**Product:** a cordless robot vacuum cleaner for homes

**Who needs it and why**
- Households with hard floors, rugs and pets that want daily cleaning without supervision. Their usual complaint is the dust left along walls.
- It sells in our own-brand range and is made for us under contract. It sits in the middle of the market: cost counts on every piece, but it must look finished.

**Goals and targets**
- 150,000 a year.
- Passes under furniture with 110 mm of clearance and between chair legs 400 mm apart.
- No more than 5 kg.
- Sweeps at least 250 mm in one pass, at 0.25 m/s or more.
- Leaves no unswept strip wider than 10 mm along a wall.
- Crosses door sills of 12 mm and does not fall down stairs.
- Holds at least 0.25 litres of dust. The user sees how full it is and empties it with one hand, without turning the robot over.
- Runs 30 minutes at full power on a new battery.

**Constraints**
- Rated 21.6 V, 130 W at most.
- Charges on our existing dock: two contacts 60 mm apart under the robot, 25 V and 2.5 A.
- Indoor use: hair, grit, fine dust, knocks against furniture.
- Household appliance safety to IEC 60335-1 and 60335-2-2; battery to IEC 62133-2. Fingers must not reach a running fan.
- The user changes filters and clears hair without tools.

**Who makes it**
- A contract maker of small appliances with a toolroom, press shop, moulding hall, paint line, machining, board assembly and final assembly. Its suppliers cover castings, turned parts, springs, rubber, foam, textiles, profiles, tube, motors, cells and electronics.

The designer's answer:

## What the floor and the wall demand

With 0.15 kg of dust the robot weighs about 4.45 kg, or 44 N, so a drive wheel may carry 22 N. Three cases size it:

- **A 12 mm sill.** Nothing rigid at the front may hang lower than that without a slope.
- **A wall.** The sweeping edge must come within 10 mm of it.
- **Full power.** Fan, brush and wheels share 130 W.

Coordinates below start on the floor under the middle of the round body: x right, y forward, z up.

## Getting the brush to the wall

| Choice | Taken | Alternative | Why it loses |
|---|---|---|---|
| Plan | Straight head, round tail | Full circle | At the 400 mm limit, a 250 mm brush sits at least 200 − √(200² − 125²) = 44 mm behind the front |
| Front strip | Blade that drops and rakes | Spinning side brush | From a corner it needs a 139 mm arm to reach the middle of a 278 mm roller |
| Dust separation | Cyclone in the bin | Plain box and filter | The box holds about 0.5 litres, but all dust lands on a 40 cm² filter |
| Wheel drive | Motor behind the tyre, gear case as swing arm | Motor on the wheel's axis | A 46 mm motor inside the wheel runs into the fan, which reaches x = 100 |

The straight head has a price. Its corners sweep a circle of about 460 mm, so between chair legs the robot must back out instead of turning.

The roller is 39 mm across and 278 mm long, and a hard floor bends its pile by 0.5 mm. Its front is still 22.5 mm behind the bumper's face. The blade covers that strip. It slides at 62° to the floor, so it moves forward as it drops, and its rubber lip lands level with the bumper's face to within 1 mm. Stowed, the lip hangs 13 mm up, clear of a 12 mm sill.

A carrier round the brush housing drives the blade. It swings 32° and its two fingers, at 27.9 mm radius, give 2 × 27.9 × sin 16° = 15.4 mm of travel. Racks at both ends and a cross shaft keep the blade level. At the 0.5 N m limit the fingers push with 0.5 / 0.0279 = 18 N together.

The blade reaches only forward. Alongside a wall, about 31 mm beyond the roller's end would stay unswept, so the robot's program must turn it to face each wall and rake bites 250 mm apart, which overlap by 278 − 250 = 28 mm.

## Packing everything under 97 mm

The twelve-cell pack lies in two layers at the rear and balances the head. The bin stands between the wheels, with the fan to its right. The bin's rear left corner is stepped to clear the left wheel motor. It lifts straight up, so the robot stays on the floor.

Air goes from the roller through a cross duct and a funnel into the bin, round the cyclone, down its centre tube and under its floor to the filters and fan. The bin's 22 mm inlet has 380 mm² and the duct under the cyclone 38 × 10.2 = 388 mm², so the air is not throttled there. The fan blows straight to the right-hand vents. A foam filter there would lie under the screwed top cover, where the user could not change it, and would add little: the fan has no brushes that shed carbon, and its air has already passed the fleece in the bin. A guard with 3.6 mm slots covers the fan's inlet when the bin is out.

## Wheels, grip and sills

An 80 mm wheel turning at 460°/s runs at 0.32 m/s. Stages of 12:48, 12:48 and 12:44 give 58.7:1, so the motor turns at about 4,500 rpm.

At 22 N and a high friction of 0.8 the tyre can pass 22 × 0.8 × 0.04 = 0.7 N m. The drive gives 0.5 N m rated and 1.1 N m peak, so the wheel slips before the motor stalls. At peak the last mesh carries 1.1 / 0.022 = 50 N on about 6 mm of acetal face. The axle runs in a 6800 and a 686 ball bearing.

The arm drops 25°. A spring of about 32 N, acting 28 mm from the pivot, presses the wheel down with 32 × 28 / 64 = 14 N, plus its own weight: about 15 N, falling to about 11 N at full drop. Driving lifts the arm, whose pivot lies behind the axle, so at a low friction of 0.5 two raised wheels push with only 2 × 0.5 × 15 × 64 / (64 + 0.5 × 40) = 11 N, and with less as they drop. A 30° chin, runners beside the front rollers and a skid ahead of the rear one lead the body over a sill. I estimate that this takes up to 13 N, so the arm springs are too weak.

## A roller that gives up its hair

The brush motor drives through 5.7:1. At 1,300 rpm and 0.08 N m the roller takes 11 W from an 18 W motor. Three steel combs tear wound hair. The brush cover comes off on two spring latches, and the roller then slides sideways out of its hexagon socket.

## A bin that rises into the hand

Pressing the release frees a hook. Two sprung sleeves lift the bin 15 mm, with 17 N each at the start. That push also acts all the time the bin is latched, so two of the top cover's screws stand beside the well and tie the catch to the base.

## Materials and processes at 150,000 a year

This volume carries steel moulds for all shaped plastic. Most drafts are 0.7°, walls are mostly 1.6 to 2.5 mm, and tall posts are cored from below to avoid sinks.

| Pieces | Material | Process | Reason |
|---|---|---|---|
| Base, top cover, hatch | PC-ABS V0 | Injection moulding | Tough, and flame-retardant round the battery |
| Ring, bin release | PC-ABS | Moulding, paint | Visible trim |
| Bin, lid, windows, panel | PC | Moulding in polished tools | Clear or tinted, tough |
| Gear cases, wheel housings, fan hood, sensor deck | PBT-GF30 | Injection moulding | Stiff; holds centres when warm |
| Gears, carrier, ejectors, latches | Acetal | Injection moulding | Slides and springs well |
| Wheels, cyclone, blade | ABS | Injection moulding | Light loads |
| Tyres | TPE | Moulded over the wheel | Keyed by lugs |
| Roller core; cross shaft | PVC tube; stainless hexagon bar | Sawn | Constant sections |
| Combs, charging contacts | Stainless; phosphor bronze | Stamping | Thin sheet |
| Seals, filters | Foam, felt | Die cutting | Flat shapes |

Motors, fan, pack, bearings, cameras, sensors and switches are bought.

## Wires, assembly and service

Most sensor leads meet on a front board, which also drives brush and shutter. The main board lies over the battery and drives the wheels. Leads to the wheels, pack and top cover have loops, because those parts move or come off.

Units go into the base from above: wheel arms and housings, brush drive, funnel, shutter, bumper, fan and hood, ejectors, head cover, sensor deck, boards. The finished top cover follows, on six screws from below. Battery, hatch, roller, brush cover and bin come last. The user reaches the bin, its filters and the roller without tools. The battery needs four screws.

## Check against the brief

| Target | Verdict |
|---|---|
| 110 mm clearance | Met: 97 mm |
| 400 mm between legs | Met: 340 mm, but it cannot turn round there |
| 5 kg | Met on estimate: 4.3 kg |
| 250 mm sweep; 0.25 m/s | Met: 278 mm; 0.32 m/s |
| 10 mm strip at walls | Facing a wall: met, about 1 mm. Alongside: **missed**, about 31 mm beyond the roller's end; the program must turn the robot to face the wall, but a patch about 31 mm square stays in each inside corner |
| 12 mm sills | **Missed** on estimate at low friction: 11 N of push, up to 13 N needed |
| Stairs | Five cliff sensors; to be tested |
| 0.25 litres, visible | Met: about 0.3 litres, clear lid and bin |
| Emptied with one hand | **Missed**: one hand lifts the bin out, but its snap-on lid needs the other |
| Filters and hair without tools | Met for the filters, which are all in the bin, and for the roller; **missed** for hair round the axles of the drive wheels and the three support rollers |
| No fingers in a running fan | Met: guard slots of 3.6 mm and vents of 4.5 mm, under the 12 mm test finger, and a switch that stops the fan when the bin is out |
| 30 minutes at full power | Met on nominal capacity: 21.6 V × 3.6 Ah / 130 W = 36 minutes; the pack maker must confirm 84% of it at 6 A |
| 130 W | 90 + 18 + 2 × 8 = 124 W for the main drives; the total with electronics is to be measured, and the fan throttled if it exceeds 130 W |
| Dock | Met for contacts, 60 mm apart, and for voltage: 25 / 6 = 4.17 V a cell, under 4.2 V; the cells' data must allow 2.5 A |
| Safety standards | To be tested |
| Knocks and dust | Not shown: 0.23 J at 0.32 m/s means 76 N over the bumper's 3 mm; its stops are to be worked out, and the bearings tested in dust |
| 150,000 a year | Not shown: the processes suit it, but cavities and cycle times are to be worked out |
| Mid-market cost | Not costed; the shutter drive is the first place to look |

Weak spots: the ejectors' 34 N never rests, so the catch and hook will creep. I estimate that the latched bin sits up to 1.7 mm high with age. The outlet seal's 4 mm land allows for that, but it needs a long test.

Next to be done; the model below has none of it yet:

1. **Walls.** A trial must show how much longer a room takes when the robot faces and rakes each wall. A patch about 31 mm square still stays in each inside corner, where neither the roller nor the blade reaches. It needs a short side brush there, or the buyer's consent, which isn't in yet.
2. **Bin lid.** It must open with the hand that carries the bin, by a hinge and a thumb catch instead of its clips. The cyclone and filter only drop in, so they must be held when the bin is tipped.
3. **Drive wheels and support rollers.** The user must be able to clear hair from their axles by hand, without tools, so the support rollers must snap out downward with their pins, and the wheels need catches instead of screws, and room to slide off their axles, where the base's wall now leaves about 2 mm.
4. **Arm springs.** They must be stronger, and then be tested on a sill.

Items 2 and 3 change moulded pieces and, like item 4, hold up the release; item 1 holds it up until its trial is done and the corners are settled.

design.py (build123d, millimetres) builds the pieces and their assembly, and ends with product, the parts list, where each made piece names the folder of its shop programs. Its other words: bodies: what moves as one, the first standing still; joins: how the copies of a body hold; joints: a tree, each at 0 in the pose drawn; stops: copies that meet at the end of a range; loops: pins that close a linkage; couples: gears, screws, belts and cables; followers: pushed along until they touch; rolls: how it runs on the floor; springs: their two ends; cables: drawn only; order: each copy with the way it comes from, and how far; show: about six seconds of the product at work; along: threaded on before the wire is fixed; bends: pressed aside as the other moves; yearly: how many are made in a year; spec: the ratings, loads, sizes and flows of such a product; drives: what moves each axis; tools: tool points with their payload. Part 1 of 5:

FILE: design.py
"""D-shaped robot vacuum with a cyclone bin, a soft roller and an edge shutter. It drives toward +y."""

from functools import cache
from math import acos, atan2, cos, hypot, pi, radians, sin, sqrt, tan

from build123d import *


# ---------------------------------------------------------------- sizes
SIDES = (1, -1)  # right, left
BASE_WALL, COVER_WALL, PANEL_WALL, WALL, CASE_WALL = 2.5, 2.5, 2.5, 2.0, 1.6
DRAFT = 0.7
PLAY = 0.2  # between moulded pieces that move
MESH_PLAY = 0.1  # on the radius, where a bearing holds teeth in mesh
SQUEEZE = 0.3  # of rubber in its seat
TIGHT, SLIP, GLUE_LINE = 0.09, 0.06, 0.2  # on the diameter; what is pressed into plastic is also knurled, or shut in along its axis
HUB = 0.991  # a keyed acetal hub's bore over its shaft: the flat drives, and a cover, ring or blind end keeps it on
SEAL_T, SEAL_GAP, LID_SEAL_T, LID_GAP, PACK_PAD_T, PACK_GAP = 3, 2.1, 1.5, 1, 2, 1.3  # foam, free and squeezed by about a third
BOSS_D, PILOT_D, CLEAR_D = 6.2, 2.3, 3.2  # for ST2.9 screws
SMALL_BOSS_D, SMALL_PILOT_D, SMALL_CLEAR_D = 5.0, 1.75, 2.5  # for ST2.2 screws

# The skin: right halves of closed loops, from the middle of the back to the middle of the front.
FOOT_Z, CREASE_Z = 13, 55
FOOT = [(0, -158), (50, -153), (94, -132), (128, -96), (148, -50), (154, 0), (153, 48), (141, 94), (125, 131), (112, 154), (97, 166), (69, 169), (0, 169)]
CREASE = [(0, -170), (53, -162), (99, -137), (133, -98), (153, -51), (159, 0), (155, 48), (142, 94), (126, 132), (113, 156), (98, 168), (70, 171), (0, 171)]
EAVE = [(0, -168, 66), (52, -160, 66), (97, -135.5, 66), (131, -96.5, 67), (151, -50, 69), (156.5, 0, 71), (152.5, 47, 71), (140, 93, 78), (123, 130.5, 85.5), (108.5, 152.5, 90.5), (94, 164, 94.5), (68.5, 169, 96.5), (0, 169.5, 96.7)]
RING_OUT = [(0, -166, 69), (51.5, -158, 69), (96, -134, 69), (129.5, -95.5, 70), (149, -49.5, 72), (154, 0, 74.5), (147, 46, 78), (131, 90, 85), (113, 127, 91), (99, 147, 94.5), (85, 156, 95.5), (62, 159, 96), (0, 159, 96)]
RING_IN = [(0, -137, 90), (41, -131, 90), (77, -111, 90.5), (103, -79, 91), (117, -41, 92), (121, 0, 93), (118, 42, 94), (109, 84, 95), (97, 118, 95.5), (86, 138, 96), (76, 148, 96), (57, 152, 96), (0, 152, 96)]
PANEL_FLOOR = [(0, -134), (40, -128), (75, -108), (99, -77), (109, -40), (112, 0), (109, 40), (99, 80), (88, 112), (78, 130), (69, 139), (53, 143), (0, 143)]
RING_CROWN = 0.09  # rise over width
DECK_Z, DECK_FALL = 83.7, 0.026  # the deck under the panel falls toward the front
BAND_SEAM_Y, VISOR_SEAM_Y, SIDE_SEAM_Y, WINDOW_Z = -101, 146, -2, CREASE_Z + 0.15  # the glued windows stand clear of the base
BULGE_FOOT = [(11, -167, 4), (19.5, -157.6, 9), (34, -153.5, 0), (34, -145, 0)]  # the rear roller's bulge, which flares upward and blends into the skirt
BULGE_TOP = [(15, -167.6, 4), (24, -166.6, 9), (38, -161, 0), (38, -150, 0)]
STEP = (152.5, 70, 93, 69)  # the buttress on the head's shoulder: x, y from, y to, top
RECEIVER_AT, RECEIVER_Z, RECEIVER_D = (134.5, 93), 85, 5.4  # the hole passes a JST SHR-03V-S plug
VENT_Y, VENT_PITCH, VENT_W, VENTS = 36, 8, 4.5, 11
KEY_Y, KEY_PITCH, KEY_D, KEY_SPRING_D = -120, 23.5, 17, 10
DIGIT_Y, DIGIT_PITCH = -93, 21.5
SEGMENTS = [(0, 7.5, 0), (4, 3.8, 90), (4, -3.8, 90), (0, -7.5, 0), (-4, -3.8, 90), (-4, 3.8, 90), (0, 0, 0), (7, -8, 0)]  # x, y, turn; the last is a dot
SEGMENT, DOT_L, REFLECTOR, REFLECTOR_WALL, DIFFUSER_T = (4.2, 2), 3.4, (63.6, 25.6), 1.2, 0.25
NOTCH_HALF, NOTCH_Y = 40, 149.5  # lets the ceiling camera look forward
WHEEL_OPENING_X, LAP, LAP_T = 107, 4, 1.2
WINDOW = [(-42, 70, 27), (42, 70, 27), (55, 140, 17), (-55, 140, 17)]
CAP = [(-101, -55, 22), (101, -55, 22), (108, 47, 24), (-108, 47, 24)]  # bin lid, release and fan cover together
CAP_HIGH, CAP_ARCH, CAP_SWEEP, CAP_WALL = 8, 520, 2400, 1.8
STRIP_X = (27, 39)
TAB = [(36, -31, 0), (54, -19, 5), (54, 16, 5), (36, 28, 0)]

# The brush head.
HEAD_Z, HEAD_FRONT, CHIN_Z = 3, 173, 18
CHIN_Y, CHIN_ANGLE = 146, 30
HEAD_CORNER = 16
HEAD_HALF, HEAD_NOSE_HALF, HEAD_SHOULDER_Y, HEAD_JOINT_Y = 170.5, 165, 80, 55
RAMP_Y = (50, 74)
SEAM_Z, SEAM_FALL = 34, 0.07  # at the front; the seam rises toward the back
HEAD_TOP_Z, HEAD_TOP_FALL, HEAD_ROUND = 45, 0.08, 7
BILGE = Plane((164.5, 136, HEAD_Z), z_dir=(-0.5, 0.16, 1))  # the head's lower edges rise toward the back
WALL_WINDOW = (97, 112, 28)  # y from, y to, sill
PAD_Y, PAD_Z, PAD = 145, 10, (14, 7, 3)

# Wheels and their arms. An arm's own x runs from its pivot to the axle, and its z outward.
WHEEL_D, TYRE_W, RIM_D, TREADS, RIM_LUG = 80, 15, 70, 24, (1.4, 8, 3)  # the lugs key the tyre: high, long, wide
TRACK, WHEEL_Y, AXLE_Z = 241, 10, WHEEL_D / 2
WHEEL_STAGES = [(0.5, 12, 48), (0.7, 12, 48), (1.0, 12, 44)]  # module, pinion, wheel
SHIFT = 0.3
WHEEL_CENTRES = [sum(m * (a + b) / 2 for m, a, b in WHEEL_STAGES[:k]) for k in range(4)]
ARM_L = WHEEL_CENTRES[3]
PIVOT_Y, ARM_X, ARM_DROP = WHEEL_Y - ARM_L, 129, 25
ARM_RIM, ARM_ROOF, ARM_ENDS = 9, 14.6, (16.8, 25.2)
CUP_D, CUP_L, CUP_PLAY, FIN_R = 31.8, 34, 0.12, 22.5  # the cup swings in its saddles on silicone grease with PTFE
ARM_EARS = [(x, s * y) for x, y in ((30, 22.7), (84, 19)) for s in SIDES]
LEVER_EYE, LEVER_EYE_D, SPRING_X, SPRING_PEG, SPRING_PEG_D, ARM_SPRING = (-4, 28), 2.4, 136.5, (26, 74), 5, (1.1, 9)  # wire and coil
SADDLES_X, FENDER_X, FENDER_R = (96, 126.3), (108.6, 131.2), 43.2  # the outer saddle takes the arm's thrust too
HOUSING_SCREWS = [(112, -80), (125, 59.5)]
DROP_SWITCH_AT, DROP_SWITCH_TURN, FOOT_T = (132, -74.8), 40, 2.5  # its plunger, in the housing's rear foot
SWITCH_EAR, SWITCH_COLLAR, PLUNGER_D, PLUNGER_TRAVEL = (-13, 0, 4.6), 3.6, 2.4, 1.5  # the ear, from the plunger
MOTOR_D, MOTOR_L, MOTOR_SHAFT, MOTOR_PILOT, MOTOR_HOLES = 27.7, 46, 2.3, 10, 16  # the 395 can size
PIN_D, AXLE_HEX = 3, 8  # in the wheel arms and the brush case, pins and teeth get the same grease before the cover goes on

# Roller and its drive. The gear case's own x points backward, its y down and its z to the right.
BRUSH_Y, BRUSH_D, BRUSH_L, CORE_D, CORE_WALL, ROLLER_SHAFT = 136, 39, 278, 26, 3, 5
PILE_BITE = 0.5  # a hard floor bends the pile so far
BRUSH_Z = BRUSH_D / 2 - PILE_BITE
CHAMBER_R, HOUSING_R, CHAMBER_X = 20.5, 22.5, (-147, 140)
DUCT_X, DUCT_Y, DUCT_Z = (30, 138), (108, 113.8), (25, 9)  # behind the roller; its back and its roof, at the outlet and at its ends
SQUEEGEE_T, SQUEEGEE_FOOT, SQUEEGEE_TRAIL, SQUEEGEE_BITE = 1, 7, 2.5, 0.3
BRUSH_MODULE, BRUSH_PINION, BRUSH_SMALL, BRUSH_LARGE, BRUSH_RISE = 0.8, 12, 16, 26, 10
BRUSH_STEPS = [0, BRUSH_MODULE * (BRUSH_SMALL + BRUSH_LARGE) / 2, BRUSH_MODULE * (BRUSH_SMALL + BRUSH_LARGE), BRUSH_MODULE * (BRUSH_SMALL + BRUSH_LARGE * 1.5 + BRUSH_PINION / 2)]
BRUSH_CENTRES = [(d * cos(radians(BRUSH_RISE)), -d * sin(radians(BRUSH_RISE))) for d in BRUSH_STEPS]
DRIVE_X, DRIVE_RIM, DRIVE_R, DRIVE_LAYER = 142, 17.2, 13.3, 4.4
DRIVE_EARS = [(5.5, -16.6), (27, -20.4)]
DRIVE_SCREWS = [(147.5, 70, 29), (136, 108.5, 36)]  # x, y and the face under the head
SPIGOT_HEX, IDLE_CAP, CAP_L, IDLE_POCKET_X = 6, 15, 9.5, -158.5
FELT_D = (14.5, 7.5)
SOLE_Y, SOLE_T, MOUTH_HALF = 99, 2, 15
SOLE_X, LATCH_AT, LATCH_SLOT, LATCH_T, LATCH_BARB = (-149.5, 139.8), (124, 106), (10, 6), 0.8, 0.5
COMBS_X, COMB_Y, COMB_PEGS, COMB_T, COMB_REACH = (-124, 0, 124), 117.6, 14, 0.46, 5.9
PEG_D, PEG_HOLE, STAKE_HEAD = 2, 2.15, (3.6, 1)

# Shutter. Angles are about the roller's axis, from the front upward
SHUTTER_MODULE, RACK_TEETH, SHUTTER_PINION, SHUTTER_GEAR = 0.8, 65, 14, 52
PINION_ANGLE, SHUTTER_SWING, BLADE_ANGLE = 138, 32, 28
RACK_X, RACK_W, GUIDE_X, FINGER_R, FINGER_D = 88, 8, 70, 27.9, 3
BLADE_L, BLADE_R, BLADE_T, BLADE_TOP, LIP_L, LIP_LAP, LIP_BITE = BRUSH_L, 27.5, 2.4, 12, 9.2, 4, 0.5
CARRIER_R, RAIL_R = (HOUSING_R + MESH_PLAY, HOUSING_R + 2), 26.3
SHAFT_HEX, JOURNAL_D, JOURNAL_X, SHAFT_CAP_Y, SHAFT_CAP_T, SEAT_OPENING = 4, 7.4, 95.5, (104.8, 122.5), 2.2, 130
RAMPS_X, RAMPS_FRONT, BLADE_GUIDES_X = (104, 134), 166.6, (25, 114)
GEARMOTOR_D, GEARMOTOR_L, GEARMOTOR_X, GEARMOTOR_SHAFT_L = 24, 42, -94, 11
GEARMOTOR_SCREWS = [(-113, 71.5), (-113, 104.5)]

# Bumper: its arms
BUMPER_TRAVEL, BUMPER_Z, BUMPER_ARM_X, BUMPER_ARM_W, BUMPER_ARM_Z = 3, (21.5, 33.8), 53, 16, 47
BUMPER_POST_Y, BUMPER_SPRING_Y, BUMPER_SPRING_Z = 104, (77, 92), 44
TROUGH_Z = BUMPER_SPRING_Z - 2.6
SWITCHES_X, SWITCH, SWITCH_Y, SWITCH_Z, SWITCH_PEGS = (-127, -80, 0, 80, 127), (12.8, 6.5, 5.8), 167.5, 26, 6.5

# Air path: the red grille shows through the lid
BIN_LEFT, BIN_STEP_X, BIN_RIGHT, BIN_BACK, BIN_STEP_Y, BIN_FRONT = -100, -66, 24, -51, -33, 41  # the step clears the left wheel motor
BIN = [(BIN_LEFT, BIN_STEP_Y, 19), (BIN_STEP_X, BIN_STEP_Y, 7), (BIN_STEP_X, BIN_BACK, 6), (BIN_RIGHT, BIN_BACK, 4), (BIN_RIGHT, BIN_FRONT, 4), (BIN_LEFT, BIN_FRONT, 19)]  # at its rim
BIN_Z, BIN_RIM, BIN_WALL, WELL_X = 17, 82, 1.8, 38.5
CYCLONE_AT, CYCLONE_R, CYCLONE_Z, CYCLONE_TOP, FINDER_D, FINDER_TOP, PARTITION_X = (-35, 4), 33.5, 29, 78, 28, 79, 5
FILTER_WALL_Y, CLEAN_DUCT_X, CLEAN_DUCT_W = -31.8, -52, 38  # they part the clean air from 0.3 litres of dust
INLET_X, INLET_Z, INLET_D, OUTLET_D = -14, 43, 22, 34
NECK_D, NECK_Z, OUTLET_HALF, OUTLET_SILL, FUNNEL_RISE, FUNNEL_RIBS_Y = 27, 10, 30, 11.4, 16, (70, 98)
INLET_SEAL_D, OUTLET_SEAL_D, BIN_GUIDES_X, BIN_CLIP_X = (32, 23), (42, OUTLET_D), (-54, 14), -38
RELEASE_AT, RELEASE_LUGS_Y, RELEASE_SWING, CATCH_Z, RELEASE_SPRING_Z = (33, 80), (-20, 28), 8, 70.5, 73.5
RELEASE_PAD_Z, RELEASE_STOP_X = 88.4, (47, 51)  # a flat under the tab, and the post that it meets
CATCH_X, CATCH_DEPTH, HOOK_X, HOOK_HALF = 32.8, 0.9, (29.6, 31.9), 8  # the catch lies under the pivot, so a pull does not open it
EJECTORS_AT, EJECTOR_D, EJECTOR_BUSH, EJECTOR_STROKE = [(31, RELEASE_LUGS_Y[0] - 3.5), (31, RELEASE_LUGS_Y[1] + 3.5)], 10.6, 8, 15  # they lift the bin into the hand
EJECTOR_SPRING, EJECTOR_SPRING_L = (0.8, 8.5), 21  # wire and coil
BIN_SWITCH_AT, BIN_SWITCH_TRAVEL, BIN_SWITCH_PRESS = (31, -45, 27.8), 5, 4.7  # nothing runs without the bin; the long stroke follows it as its catch gives
FAN_Y, FAN_Z, FAN_X, FAN_D, FAN_TAIL_D, MOUNT_T = 4, 46, (44, 100), 53, 30, 3
FAN_BOX, GUARD_X, GUARD_FLANGE, GUARD_SLOT = (46, 106, -31, 37), 34, (39.6, 1.4), 3.6
EXHAUST_Z, EXHAUST_TOP, EXHAUST_X, EXHAUST_Y = 68, 90, (77, 122), (-48.4, 40.4)  # the duct from the fan to the right vents
EXHAUST_FLOOR, EXHAUST_GRID = EXHAUST_Z + 1.8, (80.2, 95.2, 3)  # the grid in its floor: x from, x to, and the middle's y
HOOD_SCREWS = [(58, 45.5), (72.4, -37.8)]
GROMMET_X, GROMMET, MOUNT_KEY = 92, (7, 10), (20, 24, 24)  # the key: from and to in front of the fan's axis, and how far under it

# Things on the base
WELL_TUBES_X, WELL_TUBES_Y = 47, (FAN_BOX[2] - 6, FAN_BOX[3] + 6)  # their screws hold the bin's catch down against the ejectors
TUBES_AT, TUBE_TOP = [(s * x, y) for x, y in ((72, 57), (85, -88)) for s in SIDES] + [(WELL_TUBES_X, y) for y in WELL_TUBES_Y], 66
RING_SCREWS = [(s * x, y, z) for x, y, z in ((122, 68, 77), (88, -118, 69)) for s in SIDES]
HEAD_SCREWS, HEAD_TAB_Z = [(s * 113, 134) for s in SIDES], 50.6
BAY, CELL_PITCH, PACK_AT, PACK_H = (-66, 66, -140, -66, 55), 18.5, (-7, -103), 37.8  # the lead and its plug lie right of the pack
PACK_Z, PACK_PAD, PACK_LEAD_AT, PACK_LEAD_HOLE = BAY[4] - PACK_GAP - PACK_H, (100, 20), (54, -73.2), (16, 13)  # passes a JST VHR-3N plug
HATCH_SCREWS, HATCH_SEAT = [(s * 74, PACK_AT[1] + t * 25) for t in SIDES for s in SIDES], FOOT_Z + 4.6  # the heads are sunk
HATCH_T, HATCH_EAR, HATCH_EAR_W, HATCH_FRAME = 2.5, 81, 16, 11
FORKS_AT, FORK, FORK_EAR, FORK_SEAT, FORK_TOP, SUPPORT_D = [(0, -156), (100, 62.5), (-100, 62.5)], (14, 17), 12, 22, 25, 12
RUNNER_X, RUNNER_Y, RUNNER_Z, RUNNER_W, SKID_Z = 91, (60, 72, 96), 1, 1.8, 2  # two runners and a skid lead the support rollers onto a sill
CLIFFS_AT, CLIFF = [(155, 158, 15.5), (-155, 158, 15.5), (-67, 86, 4.6), (96, -108, 14.6), (-96, -108, 14.6)], (6, 12)  # sunk into the underside
CONTACTS_AT, CONTACT_T, CONTACT_W, CONTACT_SEAT = [(s * 30, 89) for s in SIDES], 0.38, 10, 13
FLOOR_SENSOR_AT, FLOOR_SENSOR_Z, FLOOR_SENSOR_EAR = (20, 60), 22, 14
POWER_SWITCH_AT, POWER_SWITCH_HOLE = (58.5, -50.5, FOOT_Z + 5.2), (19.2, 12.9)  # a 19 x 13 rocker switch, sunk so that a sill cannot trip it
HALL_AT = (-68, 70)
RIB, RIB_TOP = 2.3, 52

# Sensor deck and boards
SHELF_Z, BOARD_T = 58.2, 1.6
SHELF_SCREWS = [(s * x, y) for x, y in ((42, FUNNEL_RIBS_Y[0]), (99, 141)) for s in SIDES]
FRONT_BOARD, FRONT_BOARD_AT, FRONT_BOARD_HOLES = (220, 32), (0, 83, 64.2), [(-102, 0), (0, 0), (102, 0)]
MAIN_BOARD, MAIN_BOARD_AT, MAIN_BOARD_HOLES = (148, 58), (0, -107, 61.5), [(s * 53, t * 24) for s in SIDES for t in SIDES]
DISPLAY_BOARD, DISPLAY_BOARD_AT, DISPLAY_BOARD_HOLES = (84, 58), (0, -100, 76.4), [(s * 37, y) for s in SIDES for y in (-8, 23)]
ENCODER_D, ENCODER_BORE, ENCODER_TABS, ENCODER_SLOT = 26, 5, 19, (3.4, 1)
MAIN_SOCKETS = {  # the middle of each mouth on its board, and the way that it faces
    **{name: (x, MAIN_BOARD[1] / 2, 90) for name, x in {"left wheel": -64.5, "front data": -43, "front power": -31, "battery": -16, "switch": -3, "display": 11.5, "bin": 24, "fan": 37, "right wheel": 64.5}.items()},
    **{f"{side} {name}": (s * MAIN_BOARD[0] / 2, y, 90 - 90 * s) for s, side in zip(SIDES, ("right", "left")) for name, y in (("drop", 9.5), ("cliff", 1))},
}
FRONT_SOCKETS = {  # those without a way face upward
    **{name: (x, -FRONT_BOARD[1] / 2, -90) for name, x in {"left wall": -102, "left cliff": -92, "shutter": -83, "hall": -61, "middle cliff": -51, "power": -38, "data": -26, "contacts": -13, "floor": 20, "brush": 83, "right cliff": 92, "right wall": 102}.items()},
    **{name: (x, 11.5) for name, x in {"left receiver": -96, "eye 1": -85, "bumper": -70, "eye 2": -55, "eye 3": 55, "computer": 70, "eye 4": 85, "right receiver": 96}.items()},
}
DISPLAY_SOCKET, ENCODER_SOCKET = (11.5, DISPLAY_BOARD[1] / 2, 90), (0, 11.9, 90)
CAMERA_AT, CAMERA_TOP = (0, 114), 71.5
EYES_AT = [(0, 156, 0), (48, 156, 0), (-48, 156, 0), (82, 152, -30), (-82, 152, 30)]  # the camera and four distance sensors
EYE_FOOT, EYE_PEGS, SPIGOT = 12, [(s * 6, -1.5) for s in SIDES], (3.8, 1)
PROJECTOR_AT, PROJECTOR_EAR, PROJECTOR_DIP = (0, 159.5, 79), 13, 12  # 18 mm over the camera; its line meets the floor 0.4 m ahead
VISOR_PROPS_X, BAND_PROPS_X, BAND_PROPS_Y = (30, 68), (26, 50), (-98, -119)
COMPUTER_AT, COMPUTER_HOLES, SPEAKER_AT, SPEAKER_HOLES = (62, 118), 44, (-62, 118), 36


# ---------------------------------------------------------------- shapes that the pieces share
def grown(points, by):
    """An anticlockwise outline of (x, y, corner radius), moved outward."""
    out = []
    for a, b, c in zip(points[-1:] + points[:-1], points, points[1:] + points[:1]):
        u, v = Vector(b[0] - a[0], b[1] - a[1]).normalized(), Vector(c[0] - b[0], c[1] - b[1]).normalized()
        k = by / (1 + u.dot(v))
        out.append((b[0] + k * (u.Y + v.Y), b[1] - k * (u.X + v.X), b[2] and max(b[2] + by * (1 if u.cross(v).Z > 0 else -1), 0.3)))
    return out


def outline(points, z=0.0):
    corners = []
    for a, b, c in zip(points[-1:] + points[:-1], points, points[1:] + points[:1]):
        p = Vector(b[0], b[1], z)
        u, v = (Vector(a[0], a[1], z) - p).normalized(), (Vector(c[0], c[1], z) - p).normalized()
        half = acos(u.dot(v)) / 2
        corners.append([p + u * (b[2] / tan(half)), p + (u + v).normalized() * (b[2] / sin(half) - b[2]), p + v * (b[2] / tan(half))] if b[2] else [p])
    edges = []
    for this, following in zip(corners, corners[1:] + corners[:1]):
        if len(this) > 1:
            edges.append(Edge.make_three_point_arc(*this))
        edges.append(Edge.make_line(this[-1], following[0]))
    return Wire(edges)


def oblong(x0, x1, y0, y1, r=0):
    (x0, x1), (y0, y1) = sorted((x0, x1)), sorted((y0, y1))
    return [(x0, y0, r), (x1, y0, r), (x1, y1, r), (x0, y1, r)]


def lean(z0, z1, draft=DRAFT):
    return abs(z1 - z0) * tan(radians(draft))


def drafted(points, z0, z1, draft=DRAFT):
    """The outline at z0, narrowing toward z1."""
    if not draft:
        return Solid.extrude(Face(outline(points, z0)), (0, 0, z1 - z0))
    return Solid.make_loft([outline(points, z0), outline(grown(points, -lean(z0, z1, draft)), z1)], True)


def slab(x0, x1, y0, y1, z0, z1, r=0, draft=DRAFT):
    return drafted(oblong(x0, x1, y0, y1, r), z0, z1, draft)


def block(x0, x1, y0, y1, z0, z1, r=0):
    return slab(x0, x1, y0, y1, z0, z1, r, 0)


def rod(x, y, d, z0, z1):
    return Solid.make_cylinder(d / 2, abs(z1 - z0), Plane((x, y, min(z0, z1))))


def post(x, y, d, z0, z1, draft=DRAFT):
    """d across at z0, narrowing toward z1."""
    return Solid.make_cone(d / 2, d / 2 - lean(z0, z1, draft), abs(z1 - z0), Plane((x, y, z0), x_dir=(1, 0, 0), z_dir=(0, 0, z1 - z0)))


def boss(x, y, z0, z1, d=BOSS_D):
    """d across at its free end, z1."""
    return post(x, y, d + 2 * lean(z0, z1), z0, z1)


def seat(x, y, mouth, floor, d, draft=0):
    """A blind hole with a lead-in."""
    way = 1 if floor > mouth else -1
    return (post(x, y, d, mouth, floor, draft) if draft else rod(x, y, d, mouth, floor)) + post(x, y, d + 0.8, mouth - way * 0.1, mouth + way * 0.4, 45)


def pilot(x, y, mouth, floor, d=PILOT_D):
    """A cored hole for a thread-forming screw."""
    return seat(x, y, mouth, floor, d, 0.55)


def rod_x(y, z, d, x0, x1):
    return Solid.make_cylinder(d / 2, abs(x1 - x0), Plane((min(x0, x1), y, z), x_dir=(0, 0, -1), z_dir=(1, 0, 0)))


def rod_y(x, z, d, y0, y1):
    return Solid.make_cylinder(d / 2, abs(y1 - y0), Plane((x, min(y0, y1), z), x_dir=(0, 0, -1), z_dir=(0, 1, 0)))


def across(points, x0, x1):
    """A profile of (y, z) or (y, z, radius), drawn out along x."""
    return Solid.extrude(Plane.YZ.offset(x0) * Face(outline([(*p, 0)[:3] for p in points])), (x1 - x0, 0, 0))


def lengthwise(points, y0, y1):
    """A profile of (x, z) or (x, z, radius), drawn out along y."""
    return Solid.extrude(Plane.XZ.offset(-y0) * Face(outline([(*p, 0)[:3] for p in points])), (0, y1 - y0, 0))


def turned(points):
    """A profile of (radius, z) or (radius, z, corner radius), turned about z."""
    return Solid.revolve(Plane.XZ * Face(outline([(*p, 0)[:3] for p in points])), 360, Axis.Z)


def hexagon(flats):
    return [(flats / sqrt(3) * cos(k * pi / 3), flats / sqrt(3) * sin(k * pi / 3), 0) for k in range(6)]


def wrapped(circles, z, by=0.0):
    """The outline of a band round circles (x, y, radius), taken anticlockwise."""
    ways = [atan2(b[1] - a[1], b[0] - a[0]) - acos((a[2] - b[2]) / hypot(b[0] - a[0], b[1] - a[1])) for a, b in zip(circles, circles[1:] + circles[:1])]
    on = lambda c, t: Vector(c[0] + (c[2] + by) * cos(t), c[1] + (c[2] + by) * sin(t), z)
    edges = []
    for c, following, t0, t1 in zip(circles, circles[1:] + circles[:1], ways[-1:] + ways[:-1], ways):
        edges += [Edge.make_three_point_arc(on(c, t0), on(c, t0 + (t1 - t0) % (2 * pi) / 2), on(c, t1)), Edge.make_line(on(c, t1), on(following, t1))]
    return Wire(edges)


def tub(circles, z0, z1, by=0.0):
    return Solid.make_loft([wrapped(circles, z0, by), wrapped(circles, z1, by - lean(z0, z1))], True)


def teeth(module, count, z0, z1, shift=0.0, turn=0.0):
    """Involute teeth of 20 degrees, with the backlash of moulded gears. The first tooth points along x, plus turn."""
    pitch = module * count / 2
    base, root, tip = pitch * cos(radians(20)), pitch - module * (1.25 - shift), pitch + module * (1 + shift)
    involute = lambda r: sqrt(r * r - base * base) / base - acos(base / r)
    half = lambda r: (pi / 2 + 2 * shift * tan(radians(20)) - 0.1) / count + involute(pitch) - involute(max(r, base))
    on = lambda r, t: Vector(r * cos(t), r * sin(t), z0)
    flank, edges = (root, (max(root, base) + tip) / 2, tip), []
    for k in range(count):
        t = radians(turn) + 2 * pi * k / count
        edges += [
            Edge.make_three_point_arc(*(on(r, t - half(r)) for r in flank)),
            Edge.make_line(on(tip, t - half(tip)), on(tip, t + half(tip))),
            Edge.make_three_point_arc(*(on(r, t + half(r)) for r in flank[::-1])),
            Edge.make_line(on(root, t + half(root)), on(root, t + 2 * pi / count - half(root))),
        ]
    return Solid.extrude(Face(Wire(edges)), (0, 0, z1 - z0))


def both(*shapes):
    """The shapes, and their mirror images on the other side of the robot."""
    return [*shapes, *(s.mirror(Plane.YZ) for s in shapes)]


def polar(y, z, r, angle):
    return y + r * cos(radians(angle)), z + r * sin(radians(angle))


def on_x(x, y, z, side=1, turn=0):
    """A place whose z points to that side and whose x points forward, turned upward by turn."""
    return Plane((x, y, z), x_dir=(0, *polar(0, 0, 1, turn)), z_dir=(side, 0, 0)).location


def toward(start, way):
    return Plane(start, z_dir=way).location


# ---------------------------------------------------------------- the skin
STATIONS = [sum(hypot(b[0] - a[0], b[1] - a[1]) for a, b in zip(CREASE[:k], CREASE[1 : k + 1])) for k in range(len(CREASE))]
DECK = Plane((0, 0, DECK_Z), x_dir=(1, 0, 0), z_dir=(0, DECK_FALL, 1))
SEAM = Plane((0, HEAD_FRONT, SEAM_Z), x_dir=(1, 0, 0), z_dir=(0, SEAM_FALL, 1))
HEAD_TOP = Plane((0, HEAD_FRONT, HEAD_TOP_Z), x_dir=(1, 0, 0), z_dir=(0, HEAD_TOP_FALL, 1))
FLOOR_Z = FOOT_Z + BASE_WALL


def deck_z(y):
    return DECK_Z - DECK_FALL * y


def level(loop, z):
    return [(p[0], p[1], z) for p in loop]


def on_deck(loop, above=0.0):
    return [(p[0], p[1], deck_z(p[1]) + above) for p in loop]


def inset(loop, by, down=0.0):
    """The loop moved inward and down, by one amount or by one for each station."""
    each = lambda v: v if isinstance(v, list) else [v] * len(loop)
    full = [(-loop[1][0], loop[1][1]), *loop, (-loop[-2][0], loop[-2][1])]
    ways = [(Vector(*b[:2]) - Vector(*a[:2])).normalized() + (Vector(*c[:2]) - Vector(*b[:2])).normalized() for a, b, c in zip(full, full[1:], full[2:])]
    return [(p[0] - d * w.Y / w.length, p[1] + d * w.X / w.length, p[2] - h) for p, w, d, h in zip(loop, ways, each(by), each(down))]


def half_loop(loop):
    ends = [Vector((b[0] - a[0]) / (t - s), 0, 0) for a, b, s, t in ((*loop[:2], *STATIONS[:2]), (*loop[-2:], *STATIONS[-2:]))]
    return Edge.make_spline([Vector(*p) for p in loop], ends, parameters=STATIONS, scale=False)


def loop_x(loop, y):
    """The loop's half width at y."""
    edge, low, high = half_loop(loop), 0.0, 0.8
    for _ in range(30):
        middle = (low + high) / 2
        low, high = (middle, high) if (edge @ middle).Y < y else (low, middle)
    return (edge @ low).X


def skin(*bands, caps=()):
    """A solid from bands of loops, ruled between two and smooth through more, closed by flat caps."""
    faces = [f for band in bands for f in Shell.make_loft([Wire([half_loop(p)]) for p in band], len(band) == 2).faces()]
    faces += [f.mirror(Plane.YZ) for f in faces]
    faces += [Face(Wire([half_loop(p), half_loop(p).mirror(Plane.YZ)])) for p in caps]
    return Solid(Shell(faces)).fix()


def hull(*loops):
    return skin(*zip(loops, loops[1:]), caps=(loops[0], loops[-1]))


def step_block(t):
    x, y0, y1, z = STEP
    return both(slab(125, x + 0.6 - t, y0 - 0.6 + t, y1 + 0.6 - t, 44, z - t, 4.5 - t, 2))


@cache
def cover_body(t):
    """The top cover's outside, or what lies t inside it."""
    ledge, edge = inset(RING_OUT, 0, COVER_WALL + 0.03), on_deck(inset(level(PANEL_FLOOR, 0), -2.5))
    mitre = [t * tan(atan2(b[2] - a[2], hypot(b[0] - a[0], b[1] - a[1])) / 2) for a, b in zip(ledge, edge)]
    loops = inset(level(CREASE, CREASE_Z), t, bool(t)), inset(EAVE, t, t), inset(ledge, [m + 0.36 * t for m in mitre], t), on_deck(inset(edge, mitre), -t)
    return hull(*loops) + [s & block(-200, 200, 0, 200, CREASE_Z - bool(t), 100) for s in step_block(t)]


@cache
def ring_loops():
    middle = []
    for a, b in zip(RING_OUT, RING_IN):
        rise, run = b[2] - a[2], hypot(b[0] - a[0], b[1] - a[1])
        crown = RING_CROWN * max(rise, 0) / 21 * run
        middle.append(((a[0] + b[0]) / 2, (a[1] + b[1]) / 2, (a[2] + b[2]) / 2 + crown))
    return RING_OUT, middle, RING_IN


@cache
def ring_body(top=0.0, bottom=COVER_WALL):
    upper, lower = ([inset(p, 0, down) for p in ring_loops()] for down in (top, bottom))
    return skin(upper, lower, (upper[0], lower[0]), (upper[2], lower[2]))


@cache
def panel_body(top=0.0, bottom=PANEL_WALL):
    """The dished panel between two depths under its face."""
    rim, floor = inset(RING_IN, PLAY, PLAY), on_deck(PANEL_FLOOR, PANEL_WALL)
    rise = [max(a[2] - b[2], 0) / 20 for a, b in zip(rim, floor)]
    layer = lambda t: (on_deck(inset(floor, [-t * r for r in rise]), PANEL_WALL - t), inset(rim, 0, [t * (1 + r) for r in rise]))
    return hull(*layer(bottom), *layer(top)[::-1])


def head_plan():
    right = [(146, 45, 10), (HEAD_HALF, HEAD_SHOULDER_Y, 18), (HEAD_NOSE_HALF, HEAD_FRONT, HEAD_CORNER)]
    return right + [(-x, y, r) for x, y, r in right[::-1]]


def under_chin(t=0.0):
    """All that lies under the head's sloping chin, or less than t over it."""
    z = lambda y: HEAD_Z + (y - CHIN_Y) * tan(radians(CHIN_ANGLE)) + t / cos(radians(CHIN_ANGLE))
    return across([(CHIN_Y - 12, z(CHIN_Y - 12)), (HEAD_FRONT + 5, z(CHIN_Y - 12)), (HEAD_FRONT + 5, z(HEAD_FRONT + 5))], -200, 200)


def head_wire(plane, by, above=0.0):
    return plane * outline([(x, (y - HEAD_FRONT) / plane.z_dir.Z, r) for x, y, r in grown(head_plan(), -by)], above)


def behind_joint(gap=0.0):
    """All that lies above the head's seam and in front of its joint with the skirt."""
    seam = lambda y: SEAM_Z + SEAM_FALL * (HEAD_FRONT - y)
    return across([(HEAD_JOINT_Y + gap, seam(HEAD_JOINT_Y + gap)), (200, seam(200)), (200, 90), (HEAD_JOINT_Y + gap - 1.5, 90)], -200, 200)


@cache
def base_body(t):
    """The base's outside, or what lies t inside it, before anything is sunk into its underside."""
    skirt = hull(inset(level(FOOT, FOOT_Z), t, -t), inset(level(CREASE, CREASE_Z), t, -0.3 * t)) - block(-200, 200, 100, 200, 0, 100)
    if not t:
        skirt -= behind_joint()
    plan = lambda right: grown(right + [(-x, y, r) for x, y, r in right[::-1]], -t)
    bulge = Solid.make_loft([outline(plan(BULGE_FOOT), FOOT_Z + t), outline(plan(BULGE_TOP), CREASE_Z - 1)], True)
    head = Solid.make_loft([outline(grown(head_plan(), -1.3 - t), HEAD_Z + t), outline(grown(head_plan(), -0.6 - t), CHIN_Z), head_wire(SEAM, t, 0.3 * t)], True)
    slope = (FOOT_Z - HEAD_Z) / (RAMP_Y[1] - RAMP_Y[0])
    head -= across([(RAMP_Y[1] + 10, HEAD_Z - 10 * slope + 1.1 * t), (RAMP_Y[0] - 10, FOOT_Z + 10 * slope + 1.1 * t), (RAMP_Y[0] - 10, -5)], -200, 200)
    head -= [*both(block(-120, 120, -120, 120, -30, t).moved(BILGE.location)), under_chin(t)]
    return skirt + [bulge, head]


@cache
def head_cover_body(t):
    cap = Solid.make_loft([head_wire(SEAM, t - 0.02, -1), head_wire(HEAD_TOP, t + 0.9, -t)], True)
    cap = cap.fillet(HEAD_ROUND - t, cap.faces().sort_by(Axis.Z)[-1].edges())
    collar = hull(inset(level(CREASE, 30), t - 0.5), inset(level(CREASE, CREASE_Z), t, -0.5 * t))
    return cap + [collar, *(s & block(-200, 200, 0, 200, 0, CREASE_Z + 0.5 * t) for s in step_block(t))]


@cache
def cap_body(t):
    """The low dome that the bin's lid, its release and the fan cover form together, on the deck."""
    middle = (CAP[0][1] + CAP[2][1]) / 2

    def section(x):
        arch = Edge.make_three_point_arc(*(Vector(x, middle + y, CAP_HIGH - t - y**2 / (2 * CAP_ARCH) - x**2 / (2 * CAP_SWEEP)) for y in (-60, 0, 60)))
        return Wire([arch, *Wire.make_polygon([arch @ 1, (x, middle + 60, -20), (x, middle - 60, -20), arch @ 0], close=False).edges()])

    dome = drafted(grown(CAP, -t), -0.5 * t, 12, 4) & Solid.make_loft([section(x) for x in (-120, 0, 120)])
    return dome.fillet(2.6 - t, dome.faces().sort_by(Axis.Z)[-1].edges()).moved(DECK.location)


# ---------------------------------------------------------------- covers
def under_ring(gap, low, high):
    """What stays top cover when a window is taken out of its wall; low and high lie inside the ring's edge, for the draft."""
    return hull(inset(level(RING_OUT, 50), low - gap), inset(level(RING_OUT, 100), high - gap))


def visor_seat(gap):
    return across([(VISOR_SEAM_Y + gap, 50), (200, 50), (200, 99), (VISOR_SEAM_Y - 1.5 + gap, 99)], -160, 160) - under_ring(gap, 1.7, 2.3)


def visor_zone(gap):
    """The visor's ends lap over the inner half of the cover's wall."""
    return visor_seat(gap) - (cover_body(LAP_T - gap) & across([(100, 50), (VISOR_SEAM_Y + LAP + gap, 50), (VISOR_SEAM_Y + LAP - 1.5 + gap, 99), (100, 99)], -160, 160))


def band_zone(gap):
    return across([(-200, 50), (BAND_SEAM_Y + 11 - gap, 50), (BAND_SEAM_Y - 4 - gap, 72), (-200, 72)], -160, 160) - under_ring(gap, 2.6, 2.0)


@cache
def cover_shell():
    return cover_body(0) - cover_body(COVER_WALL)


def well(t, z0=BIN_Z):
    """The bin's well, or what lies t outside it."""
    left, back, step = BIN_LEFT - 1, BIN_BACK - 3, (BIN_STEP_X - 2, BIN_STEP_Y - 3)
    plan = grown([(left, step[1], 21), (*step, 4.5), (step[0], back, 8), (WELL_X, back, 4), (WELL_X, BIN_FRONT + 3, 4), (left, BIN_FRONT + 3, 21)], t)
    return drafted(plan, 88, z0)


def well_notches():
    return [
        lengthwise([(INLET_X - 18, 10, 0), (INLET_X + 18, 10, 0), (INLET_X + 17, INLET_Z + 17.5, 12), (INLET_X - 17, INLET_Z + 17.5, 12)], 36, 50),
        across([(FAN_Y - 23.5, 10, 0), (FAN_Y + 23.5, 10, 0), (FAN_Y + 22, CATCH_Z, 10), (FAN_Y - 22, CATCH_Z, 10)], 33, 45),
        lengthwise([(BIN_SWITCH_AT[0] - 3.3, 10, 0), (BIN_SWITCH_AT[0] + 3.3, 10, 0), (BIN_SWITCH_AT[0] + 3, BIN_SWITCH_AT[2], 1), (BIN_SWITCH_AT[0] - 3, BIN_SWITCH_AT[2], 1)], BIN_BACK - 8, BIN_BACK),
    ]


def catch(z0, z1, t=0.0):
    """The ledge in the well that the bin's hook goes under."""
    return slab(CATCH_X - t, WELL_X + 1, FAN_Y - 9 - t, FAN_Y + 9 + t, z0, z1)


def bin_guides():
    """Ribs in the well that hold the bin against its two seals."""
    ribs = [slab(x - 1.3, x + 1.3, y - 5 * s, y + 4 * s, BIN_Z, 72) for x in BIN_GUIDES_X for y, s in ((BIN_BACK, -1), (BIN_FRONT, 1))]
    ribs += [slab(BIN_LEFT - 2, BIN_LEFT + 4, FAN_Y - 1.3, FAN_Y + 1.3, BIN_Z, 72)]
    lead_in = Solid.make_loft([outline(grown(BIN, -0.5), 64), outline(grown(BIN, 2.6), 72.5)], True)
    return [rib - bin_body(-0.15, BIN_Z - 1) - lead_in for rib in ribs]


def release_stop():
    """Takes a thumb's force at the end of the release's swing."""
    (x, z), (x0, x1), swing = RELEASE_AT, RELEASE_STOP_X, radians(RELEASE_SWING)
    return slab(x0, x1, FAN_Y - 5, FAN_Y + 5, deck_z(FAN_Y) - 1, z + (RELEASE_PAD_Z - z) / cos(swing) - (x1 - x) * tan(swing))


def ring_cups(t):
    """Outsides of the cups that take the ring's bosses, or what lies t inside them."""
    return [post(x, y, 12.4 - 2 * t, 92, z - WALL + t) for x, y, z in RING_SCREWS]


def cover_openings():
    wheel = [(WHEEL_OPENING_X, -64, 3), (139.5, -64, 3), (144, -48, 20), (144, 20, 10), (136, 42, 4), (WHEEL_OPENING_X, 42, 3)]
    return [
        *both(drafted(wheel, 60, 92), rod(*RECEIVER_AT, RECEIVER_D, 70, 90)),
        drafted(grown(WINDOW, -4.3), 70, 90),
        slab(-NOTCH_HALF - 3, NOTCH_HALF + 3, 130, NOTCH_Y + 4.7, 70, 98, 2),
        block(-REFLECTOR[0] / 2 - 0.1, REFLECTOR[0] / 2 + 0.1, DIGIT_Y - REFLECTOR[1] / 2 - 0.1, DIGIT_Y + REFLECTOR[1] / 2 + 0.1, 80, 95, 1.5),
        *(rod(k * KEY_PITCH, KEY_Y, 13, 80, 95) for k in (-1, 0, 1)),
    ]


def make_top_cover():
    holes = [(DISPLAY_BOARD_AT[0] + x, DISPLAY_BOARD_AT[1] + y) for x, y in DISPLAY_BOARD_HOLES]
    with BuildPart() as cover:
        add(cover_shell())
        add([well(COVER_WALL) - block(-150, 150, -150, 150, -1, 20).moved(DECK.location), *(s & cover_body(1) for s in ring_cups(0))])
        add([boss(x, y, deck_z(y) - 1, TUBE_TOP) for x, y in TUBES_AT])
        add([slab(WELL_X, WELL_TUBES_X, y - 0.9, y + 0.9, deck_z(y) - 1, TUBE_TOP + 1) for y in WELL_TUBES_Y])  # tie two bosses to the well
        add([boss(x, y, deck_z(y) - 1, DISPLAY_BOARD_AT[2] + BOARD_T, SMALL_BOSS_D) for x, y in holes])
        add(both(post(*RECEIVER_AT, 7.6, 78, RECEIVER_Z) - cover_body(1)))
        add([well(0, BIN_Z - 1), *well_notches(), *ring_cups(1.8)], mode=Mode.SUBTRACT)
        add(catch(CATCH_Z, CATCH_Z + 2.6) - lengthwise([(CATCH_X - 1, CATCH_Z), (CATCH_X + 2, CATCH_Z + 3), (CATCH_X - 1, CATCH_Z + 3)], -20, 30))
        add([*bin_guides(), release_stop()])
        add([pilot(x, y, TUBE_TOP, deck_z(y) - 1.6) for x, y in TUBES_AT], mode=Mode.SUBTRACT)
        add([pilot(x, y, DISPLAY_BOARD_AT[2] + BOARD_T, deck_z(y) - 1.4, SMALL_PILOT_D) for x, y in holes], mode=Mode.SUBTRACT)
        add([rod(x, y, CLEAR_D, z - 3, z + 1) for x, y, z in RING_SCREWS], mode=Mode.SUBTRACT)
        add(cover_openings(), mode=Mode.SUBTRACT)
        add([visor_zone(0), band_zone(0)], mode=Mode.SUBTRACT)
        add(block(-170, -100, SIDE_SEAM_Y - 0.5, SIDE_SEAM_Y + 0.5, CREASE_Z - 1, 70) - cover_body(0.2), mode=Mode.SUBTRACT)
    return cover.part


def make_visor():
    """The infrared window of the obstacle scanner."""
    with BuildPart() as visor:
        add(cover_shell())
        add(visor_zone(0.05), mode=Mode.INTERSECT)
        split(bisect_by=Plane.XY.offset(WINDOW_Z))
    return visor.part


def make_rear_band():
    with BuildPart() as band:
        add(cover_shell())
        add(band_zone(0.05), mode=Mode.INTERSECT)
        split(bisect_by=Plane.XY.offset(WINDOW_Z))
    return band.part


def make_ring():
    with BuildPart() as ring:
        add(ring_body())
        for x, y, z in RING_SCREWS:
            stem, hole = boss(x, y, 99, z - 0.2), pilot(x, y, z - 0.2, 100)
            add((stem - ring_body(-30, 1)).solids().sort_by(Axis.Z)[0])
            add((hole - ring_body(-30, 1.9)).solids().sort_by(Axis.Z)[0], mode=Mode.SUBTRACT)
    return ring.part


def panel_notch(t):
    """The pocket in the panel's front slope, or what lies t outside it."""
    return slab(-NOTCH_HALF - t, NOTCH_HALF + t, 141.5 - t, NOTCH_Y + 0.6 + t, 99, deck_z(143) + PANEL_WALL + 0.3 - t, 1.5 + t, 4)


def vent_slots():
    rows = [VENT_Y - k * VENT_PITCH for k in range(VENTS)]
    return both(*(slab(loop_x(level(PANEL_FLOOR, 0), y) - (4 if y < -15 else 0.8), loop_x(RING_IN, y) - 2.4, y - VENT_W / 2, y + VENT_W / 2, 95, 80, 1) for y in rows))


def make_panel():
    with BuildPart() as panel:
        add(panel_body())
        add((panel_notch(1.6) - panel_body(-20, 1)).solids().sort_by(Axis.Z)[0] & block(-60, 60, 143, NOTCH_Y + 2.1, 0, 100))
        add(panel_notch(0), mode=Mode.SUBTRACT)
        add([drafted(grown(plan, PLAY), -1, 4, 0).moved(DECK.location) for plan in (CAP, WINDOW)], mode=Mode.SUBTRACT)
        add(vent_slots(), mode=Mode.SUBTRACT)
        with Locations(DECK.offset(PANEL_WALL)), Locations(*((k * KEY_PITCH, KEY_Y) for k in (-1, 0, 1))):
            Cylinder(KEY_D / 2, 0.8, mode=Mode.SUBTRACT)  # the three touch keys
    return panel.part


def make_camera_window():
    with BuildPart() as window:
        add(drafted(WINDOW, 0, 3.6, 8))
        fillet(window.faces().sort_by(Axis.Z)[-1].edges(), 1.2)
        add(drafted(grown(WINDOW, -2), 0, 1.5, 8), mode=Mode.SUBTRACT)
    return window.part


def bezel_dish(t):
    floor = oblong(CAMERA_AT[0] - 24, CAMERA_AT[0] + 24, CAMERA_AT[1] - 18, CAMERA_AT[1] + 12, 12)
    return Solid.make_loft([outline(grown(floor, -t), -8.5 + t), outline(grown(WINDOW, -4.8 - 2.4 * t), 0.9 * t + 0.1)], True)


def make_camera_bezel():
    with BuildPart() as bezel:
        add(drafted(grown(WINDOW, -2.3), 0, 1.3, 0))
        add(bezel_dish(0))
        add(bezel_dish(1.4), mode=Mode.SUBTRACT)
        add(rod(CAMERA_AT[0], CAMERA_AT[1], 12, -10, 0), mode=Mode.SUBTRACT)
    return bezel.part


def cap_shell():
    return cap_body(0) - cap_body(CAP_WALL)


def strip_zone(gap):
    """The release's share of the dome, with a gap on the side to which it swings."""
    x0, x1 = STRIP_X
    plan = [(x0, -70, 0), (x1, -70, 0), (x1, TAB[0][1], 0), *TAB[1:3], (x1, TAB[3][1], 0), (x1, 70, 0), (x0, 70, 0)]
    return drafted(grown(plan, gap), 80, 95, 1.5)


def make_fan_cover():
    with BuildPart() as cover:
        add(cap_shell())
        add(block(-200, STRIP_X[0] + 2, -80, 80, 70, 100), mode=Mode.SUBTRACT)
        add(strip_zone(1.8), mode=Mode.SUBTRACT)
    return cover.part


def make_head_cover():
    with BuildPart() as cover:
        add(head_cover_body(0))
        add(head_cover_body(WALL), mode=Mode.SUBTRACT)
        add(behind_joint(0.1), mode=Mode.INTERSECT)
        add([s & head_cover_body(1) for s in both(slab(HEAD_SCREWS[0][0] - 5, 135, HEAD_SCREWS[0][1] - 5, HEAD_SCREWS[0][1] + 5, HEAD_TAB_Z - 2.5, HEAD_TAB_Z, 3))])
        add([slab(x - 3, x + 3, HEAD_FRONT - WALL + 0.1, HEAD_FRONT - 0.3, SEAM_Z + 1, SWITCH_Z + SWITCH[2] + 0.15) for x in SWITCHES_X])  # keep the bumper switches on their pegs
        with Locations(*((x, y, HEAD_TAB_Z) for x, y in HEAD_SCREWS)):
            Hole(CLEAR_D / 2, 4)
    return cover.part


def bumper_arm(t=0.0):
    """The line of a bumper arm, over the blade and the brush housing; with t, all that lies under its face."""
    low, high, tail = BUMPER_Z[1], BUMPER_ARM_Z + WALL, BUMPER_SPRING_Y[0] + 6
    face = [(HEAD_FRONT + BUMPER_TRAVEL + 1, low - t), (167.8 - t, low - t), (166.8 - t, high - t), (tail, high - t)]
    back = [(tail, 0), (face[0][0], 0)] if t else [(tail, high - WALL), (164.9, high - WALL), (165.9, low - WALL), (face[0][0], low - WALL)]
    half = BUMPER_ARM_W / 2 + t
    return across(face + back, 0, 100) & slab(BUMPER_ARM_X - half - 0.6, BUMPER_ARM_X + half + 0.6, tail - 1, 190, 0, 60)


def bumper_bar(t):
    plan = [(x, y + BUMPER_TRAVEL, r) for x, y, r in grown(head_plan(), t)]
    return drafted(plan, BUMPER_Z[0], BUMPER_Z[1], DRAFT if t else -DRAFT)

def make_bumper():
    x, (_, pad) = BUMPER_ARM_X, BUMPER_SPRING_Y
    with BuildPart() as bumper:
        add(bumper_bar(WALL) - bumper_bar(0))
        add(slab(-180, 180, HEAD_FRONT - 2, 190, BUMPER_Z[0] - 1, BUMPER_Z[1] + 1), mode=Mode.INTERSECT)
        add(both(slab(x - BUMPER_ARM_W / 2, x + BUMPER_ARM_W / 2, HEAD_FRONT, HEAD_FRONT + BUMPER_TRAVEL + 0.35, BUMPER_Z[0] - 1, BUMPER_Z[1] - 1)), mode=Mode.SUBTRACT)
        add(both(bumper_arm()))
        top = BUMPER_ARM_Z + 0.5
        add(both(slab(x - 4.7, x + 4.7, pad - 4, pad + WALL, top, TROUGH_Z - 1.6)))  # pockets for the springs, which go in from above
        add(both(spring_trough()), mode=Mode.SUBTRACT)
        with BuildSketch(Plane.XY.offset(BUMPER_ARM_Z)):
            with Locations(*((s * x, BUMPER_POST_Y + BUMPER_TRAVEL / 2) for s in SIDES)):
                SlotCenterToCenter(BUMPER_TRAVEL + 0.1, SMALL_BOSS_D + 0.4, rotation=90)
        extrude(amount=WALL, mode=Mode.SUBTRACT)
    return bumper.part


def make_corner_pad():
    with BuildPart() as pad:
        with BuildSketch():
            RectangleRounded(*PAD[:2], 1)
        extrude(amount=PAD[2])
    return pad.part


# ---------------------------------------------------------------- base
PINION_AT = polar(BRUSH_Y, BRUSH_Z, SHUTTER_MODULE * (RACK_TEETH + SHUTTER_PINION) / 2, PINION_ANGLE)
GEAR_ANGLE = PINION_ANGLE + 180 - 5 * 360 / SHUTTER_PINION
GEAR_AT = polar(*PINION_AT, SHUTTER_MODULE * (SHUTTER_GEAR + SHUTTER_PINION) / 2, GEAR_ANGLE)
BLADE = Plane((0, *polar(BRUSH_Y, BRUSH_Z, BLADE_R, BLADE_ANGLE)), x_dir=(-1, 0, 0), z_dir=(0, *polar(0, 0, 1, BLADE_ANGLE)))  # its y runs up the blade
FUNNEL = Plane((INLET_X, BIN_FRONT, INLET_Z), x_dir=(1, 0, 0), z_dir=(0, *polar(0, 0, 1, -FUNNEL_RISE)))  # its z runs down to the brush
SOLE_Z = HEAD_Z + SOLE_T
JOURNAL_R = JOURNAL_D / 2 + MESH_PLAY
SHAFT_CAP_Z = (polar(*PINION_AT, JOURNAL_R, SEAT_OPENING + 90)[1], PINION_AT[1] + JOURNAL_R)  # under its rear and its front screw
SHAFT_CAP_SCREWS = [(s * JOURNAL_X, y, z) for s in SIDES for y, z in zip(SHAFT_CAP_Y, SHAFT_CAP_Z)]
GEARMOTOR_SEAT = GEAR_AT[1] - 10
FORK_SCREWS = [(x + s * FORK_EAR, y) for x, y in FORKS_AT for s in SIDES]
CONTACT_SCREWS = [(x, y - 14) for x, y in CONTACTS_AT]
EJECTOR_Z = FLOOR_Z + EJECTOR_SPRING_L
EJECTOR_POST = EJECTOR_Z + EJECTOR_BUSH + EJECTOR_STROKE
EJECTOR_TOP = EJECTOR_POST + 3
BIN_SWITCH_SCREW = (BIN_SWITCH_AT[0], BIN_SWITCH_AT[1] - SWITCH_EAR[0], BIN_SWITCH_AT[2] - SWITCH_EAR[2] - 1.2)
MAIN_SCREWS = [(MAIN_BOARD_AT[0] + x, MAIN_BOARD_AT[1] + y) for x, y in MAIN_BOARD_HOLES]
FLOOR_SENSOR_SCREWS = [(FLOOR_SENSOR_AT[0] + s * FLOOR_SENSOR_EAR, FLOOR_SENSOR_AT[1]) for s in SIDES]


def floor_z(x, y):
    """The height of the base's underside."""
    ramp = min(max((RAMP_Y[1] - y) / (RAMP_Y[1] - RAMP_Y[0]), 0), 1)
    n, o = BILGE.z_dir, BILGE.origin
    return SOLE_Z if y > SOLE_Y else min(max(HEAD_Z + ramp * (FOOT_Z - HEAD_Z), o.Z - (n.X * (abs(x) - o.X) + n.Y * (y - o.Y)) / n.Z), FOOT_Z)


def vault(r, x0, x1):
    """A half cylinder over the roller, on drafted walls."""
    y0, y1, foot = BRUSH_Y - r, BRUSH_Y + r, lean(0, BRUSH_Z)
    top = Edge.make_three_point_arc((x0, y1, BRUSH_Z), (x0, BRUSH_Y, BRUSH_Z + r), (x0, y0, BRUSH_Z))
    walls = Wire.make_polygon([top @ 1, (x0, y0 - foot, 0), (x0, y1 + foot, 0), top @ 0], close=False)
    return Solid.extrude(Face(Wire([top, *walls.edges()])), (x1 - x0, 0, 0)) & slab(x0, x1, y0 - 5, y1 + 5, 0, 50)


def cross_duct(t):
    """Gathers the dirt along the roller, and grows toward the outlet so that the air keeps its speed; the brush cover is its floor."""
    (x0, x1), (y0, y1), (z0, z1) = DUCT_X, DUCT_Y, DUCT_Z
    plan = [(-x1, y1, 0), (-x0, y0, 0), (x0, y0, 0), (x1, y1, 0), (x1, y1 + 10, 0), (-x1, y1 + 10, 0)]
    roof = [(-x1 - 4, -1), (x1 + 4, -1), (x1 + 4, z1 + t), (x0, z0 + t), (-x0, z0 + t), (-x1 - 4, z1 + t)]
    return drafted(grown(plan, t), 0, z0 + 5) & lengthwise(roof, y0 - 5, y1 + 15)


def spring_tower(t):
    """Carries a bumper spring's trough, or what lies t inside it."""
    y = BUMPER_SPRING_Y[0]
    return slab(BUMPER_ARM_X - 5.3 + t, BUMPER_ARM_X + 5.3 - t, y - 2.6 + t, y + 8.2 - t, HEAD_Z - t, BUMPER_ARM_Z - 0.3 if not t else TROUGH_Z - t, 2.6 - t)


def spring_trough():
    return slab(BUMPER_ARM_X - 2.9, BUMPER_ARM_X + 2.9, BUMPER_SPRING_Y[0] - 0.1, BUMPER_SPRING_Y[1] + 0.1, BUMPER_ARM_Z + WALL + 0.5, TROUGH_Z)


def pillars():
    """Tall posts, cored from below: x, y, the top of the core's roof and the core's diameter."""
    tall = [(x, y, SHELF_Z - 10) for x, y in SHELF_SCREWS[:2]] + [(s * BUMPER_ARM_X, BUMPER_POST_Y, BUMPER_ARM_Z - 7) for s in SIDES] + [(*HOOD_SCREWS[0], FAN_Z - 10)]
    return [(x, y, TUBE_TOP, 8.2) for x, y in TUBES_AT] + [(x, y, z, 5.4) for x, y, z in tall]


def base_hollows(t):
    """All that is sunk into the base from below, grown by t."""
    x0, x1, y0, y1, top = BAY
    thin, thinner = min(t, WALL), min(t, CASE_WALL)
    pocket = lambda x, y, z, w, d, wall: slab(x - w / 2 - wall, x + w / 2 + wall, y - d / 2 - wall, y + d / 2 + wall, floor_z(x, y) - 4, z + t, 0.5 + wall)
    return [
        slab(x0 - thin, x1 + thin, y0 - thin, y1 + thin, FOOT_Z - 1, top + thin, 5 + thin),
        slab(x0 - 3 - t, x1 + 3 + t, y0 - 3 - t, y1 + 3 + t, FOOT_Z - 1, FOOT_Z + HATCH_T + t, 8 + t),
        *(slab(-HATCH_EAR - t, HATCH_EAR + t, y - HATCH_EAR_W / 2 - t, y + HATCH_EAR_W / 2 + t, FOOT_Z - 1, FOOT_Z + HATCH_T + t, 4 + t) for _, y in HATCH_SCREWS[::2]),
        *(post(x, y, 10 + 2 * thinner, FOOT_Z, HATCH_SEAT + t) for x, y in HATCH_SCREWS),
        vault(CHAMBER_R + thin, CHAMBER_X[0] - thin, CHAMBER_X[1] + 0.85 * thin),
        cross_duct(thin),
        *(both(spring_tower(WALL)) if not t else []),
        *(post(x, y, 3, FOOT_Z - 1, EJECTOR_POST - 20) for x, y in EJECTORS_AT if not t),
        slab(IDLE_POCKET_X - thin, CHAMBER_X[0] + 3, BRUSH_Y - IDLE_CAP / 2 - 0.4 - thin, BRUSH_Y + IDLE_CAP / 2 + 0.4 + thin, 0, BRUSH_Z + IDLE_CAP / 2 + 0.1 + thin),
        block(SOLE_X[0] - t, SOLE_X[1] + 0.75 * t, SOLE_Y - t, BRUSH_Y + IDLE_CAP / 2 + 0.3 + t, 0, SOLE_Z + t, 1 + t),
        pocket(*POWER_SWITCH_AT, 22.6, 16.6, thin),
        *(pocket(*at, CLIFF[0] + 1.4, CLIFF[1] + 1.9, thinner) for at in CLIFFS_AT),
        *(post(x, y, d + 2 * 0.9 * thin, floor_z(x, y) - 3, z - BASE_WALL + t) for x, y, z, d in pillars()),
    ]
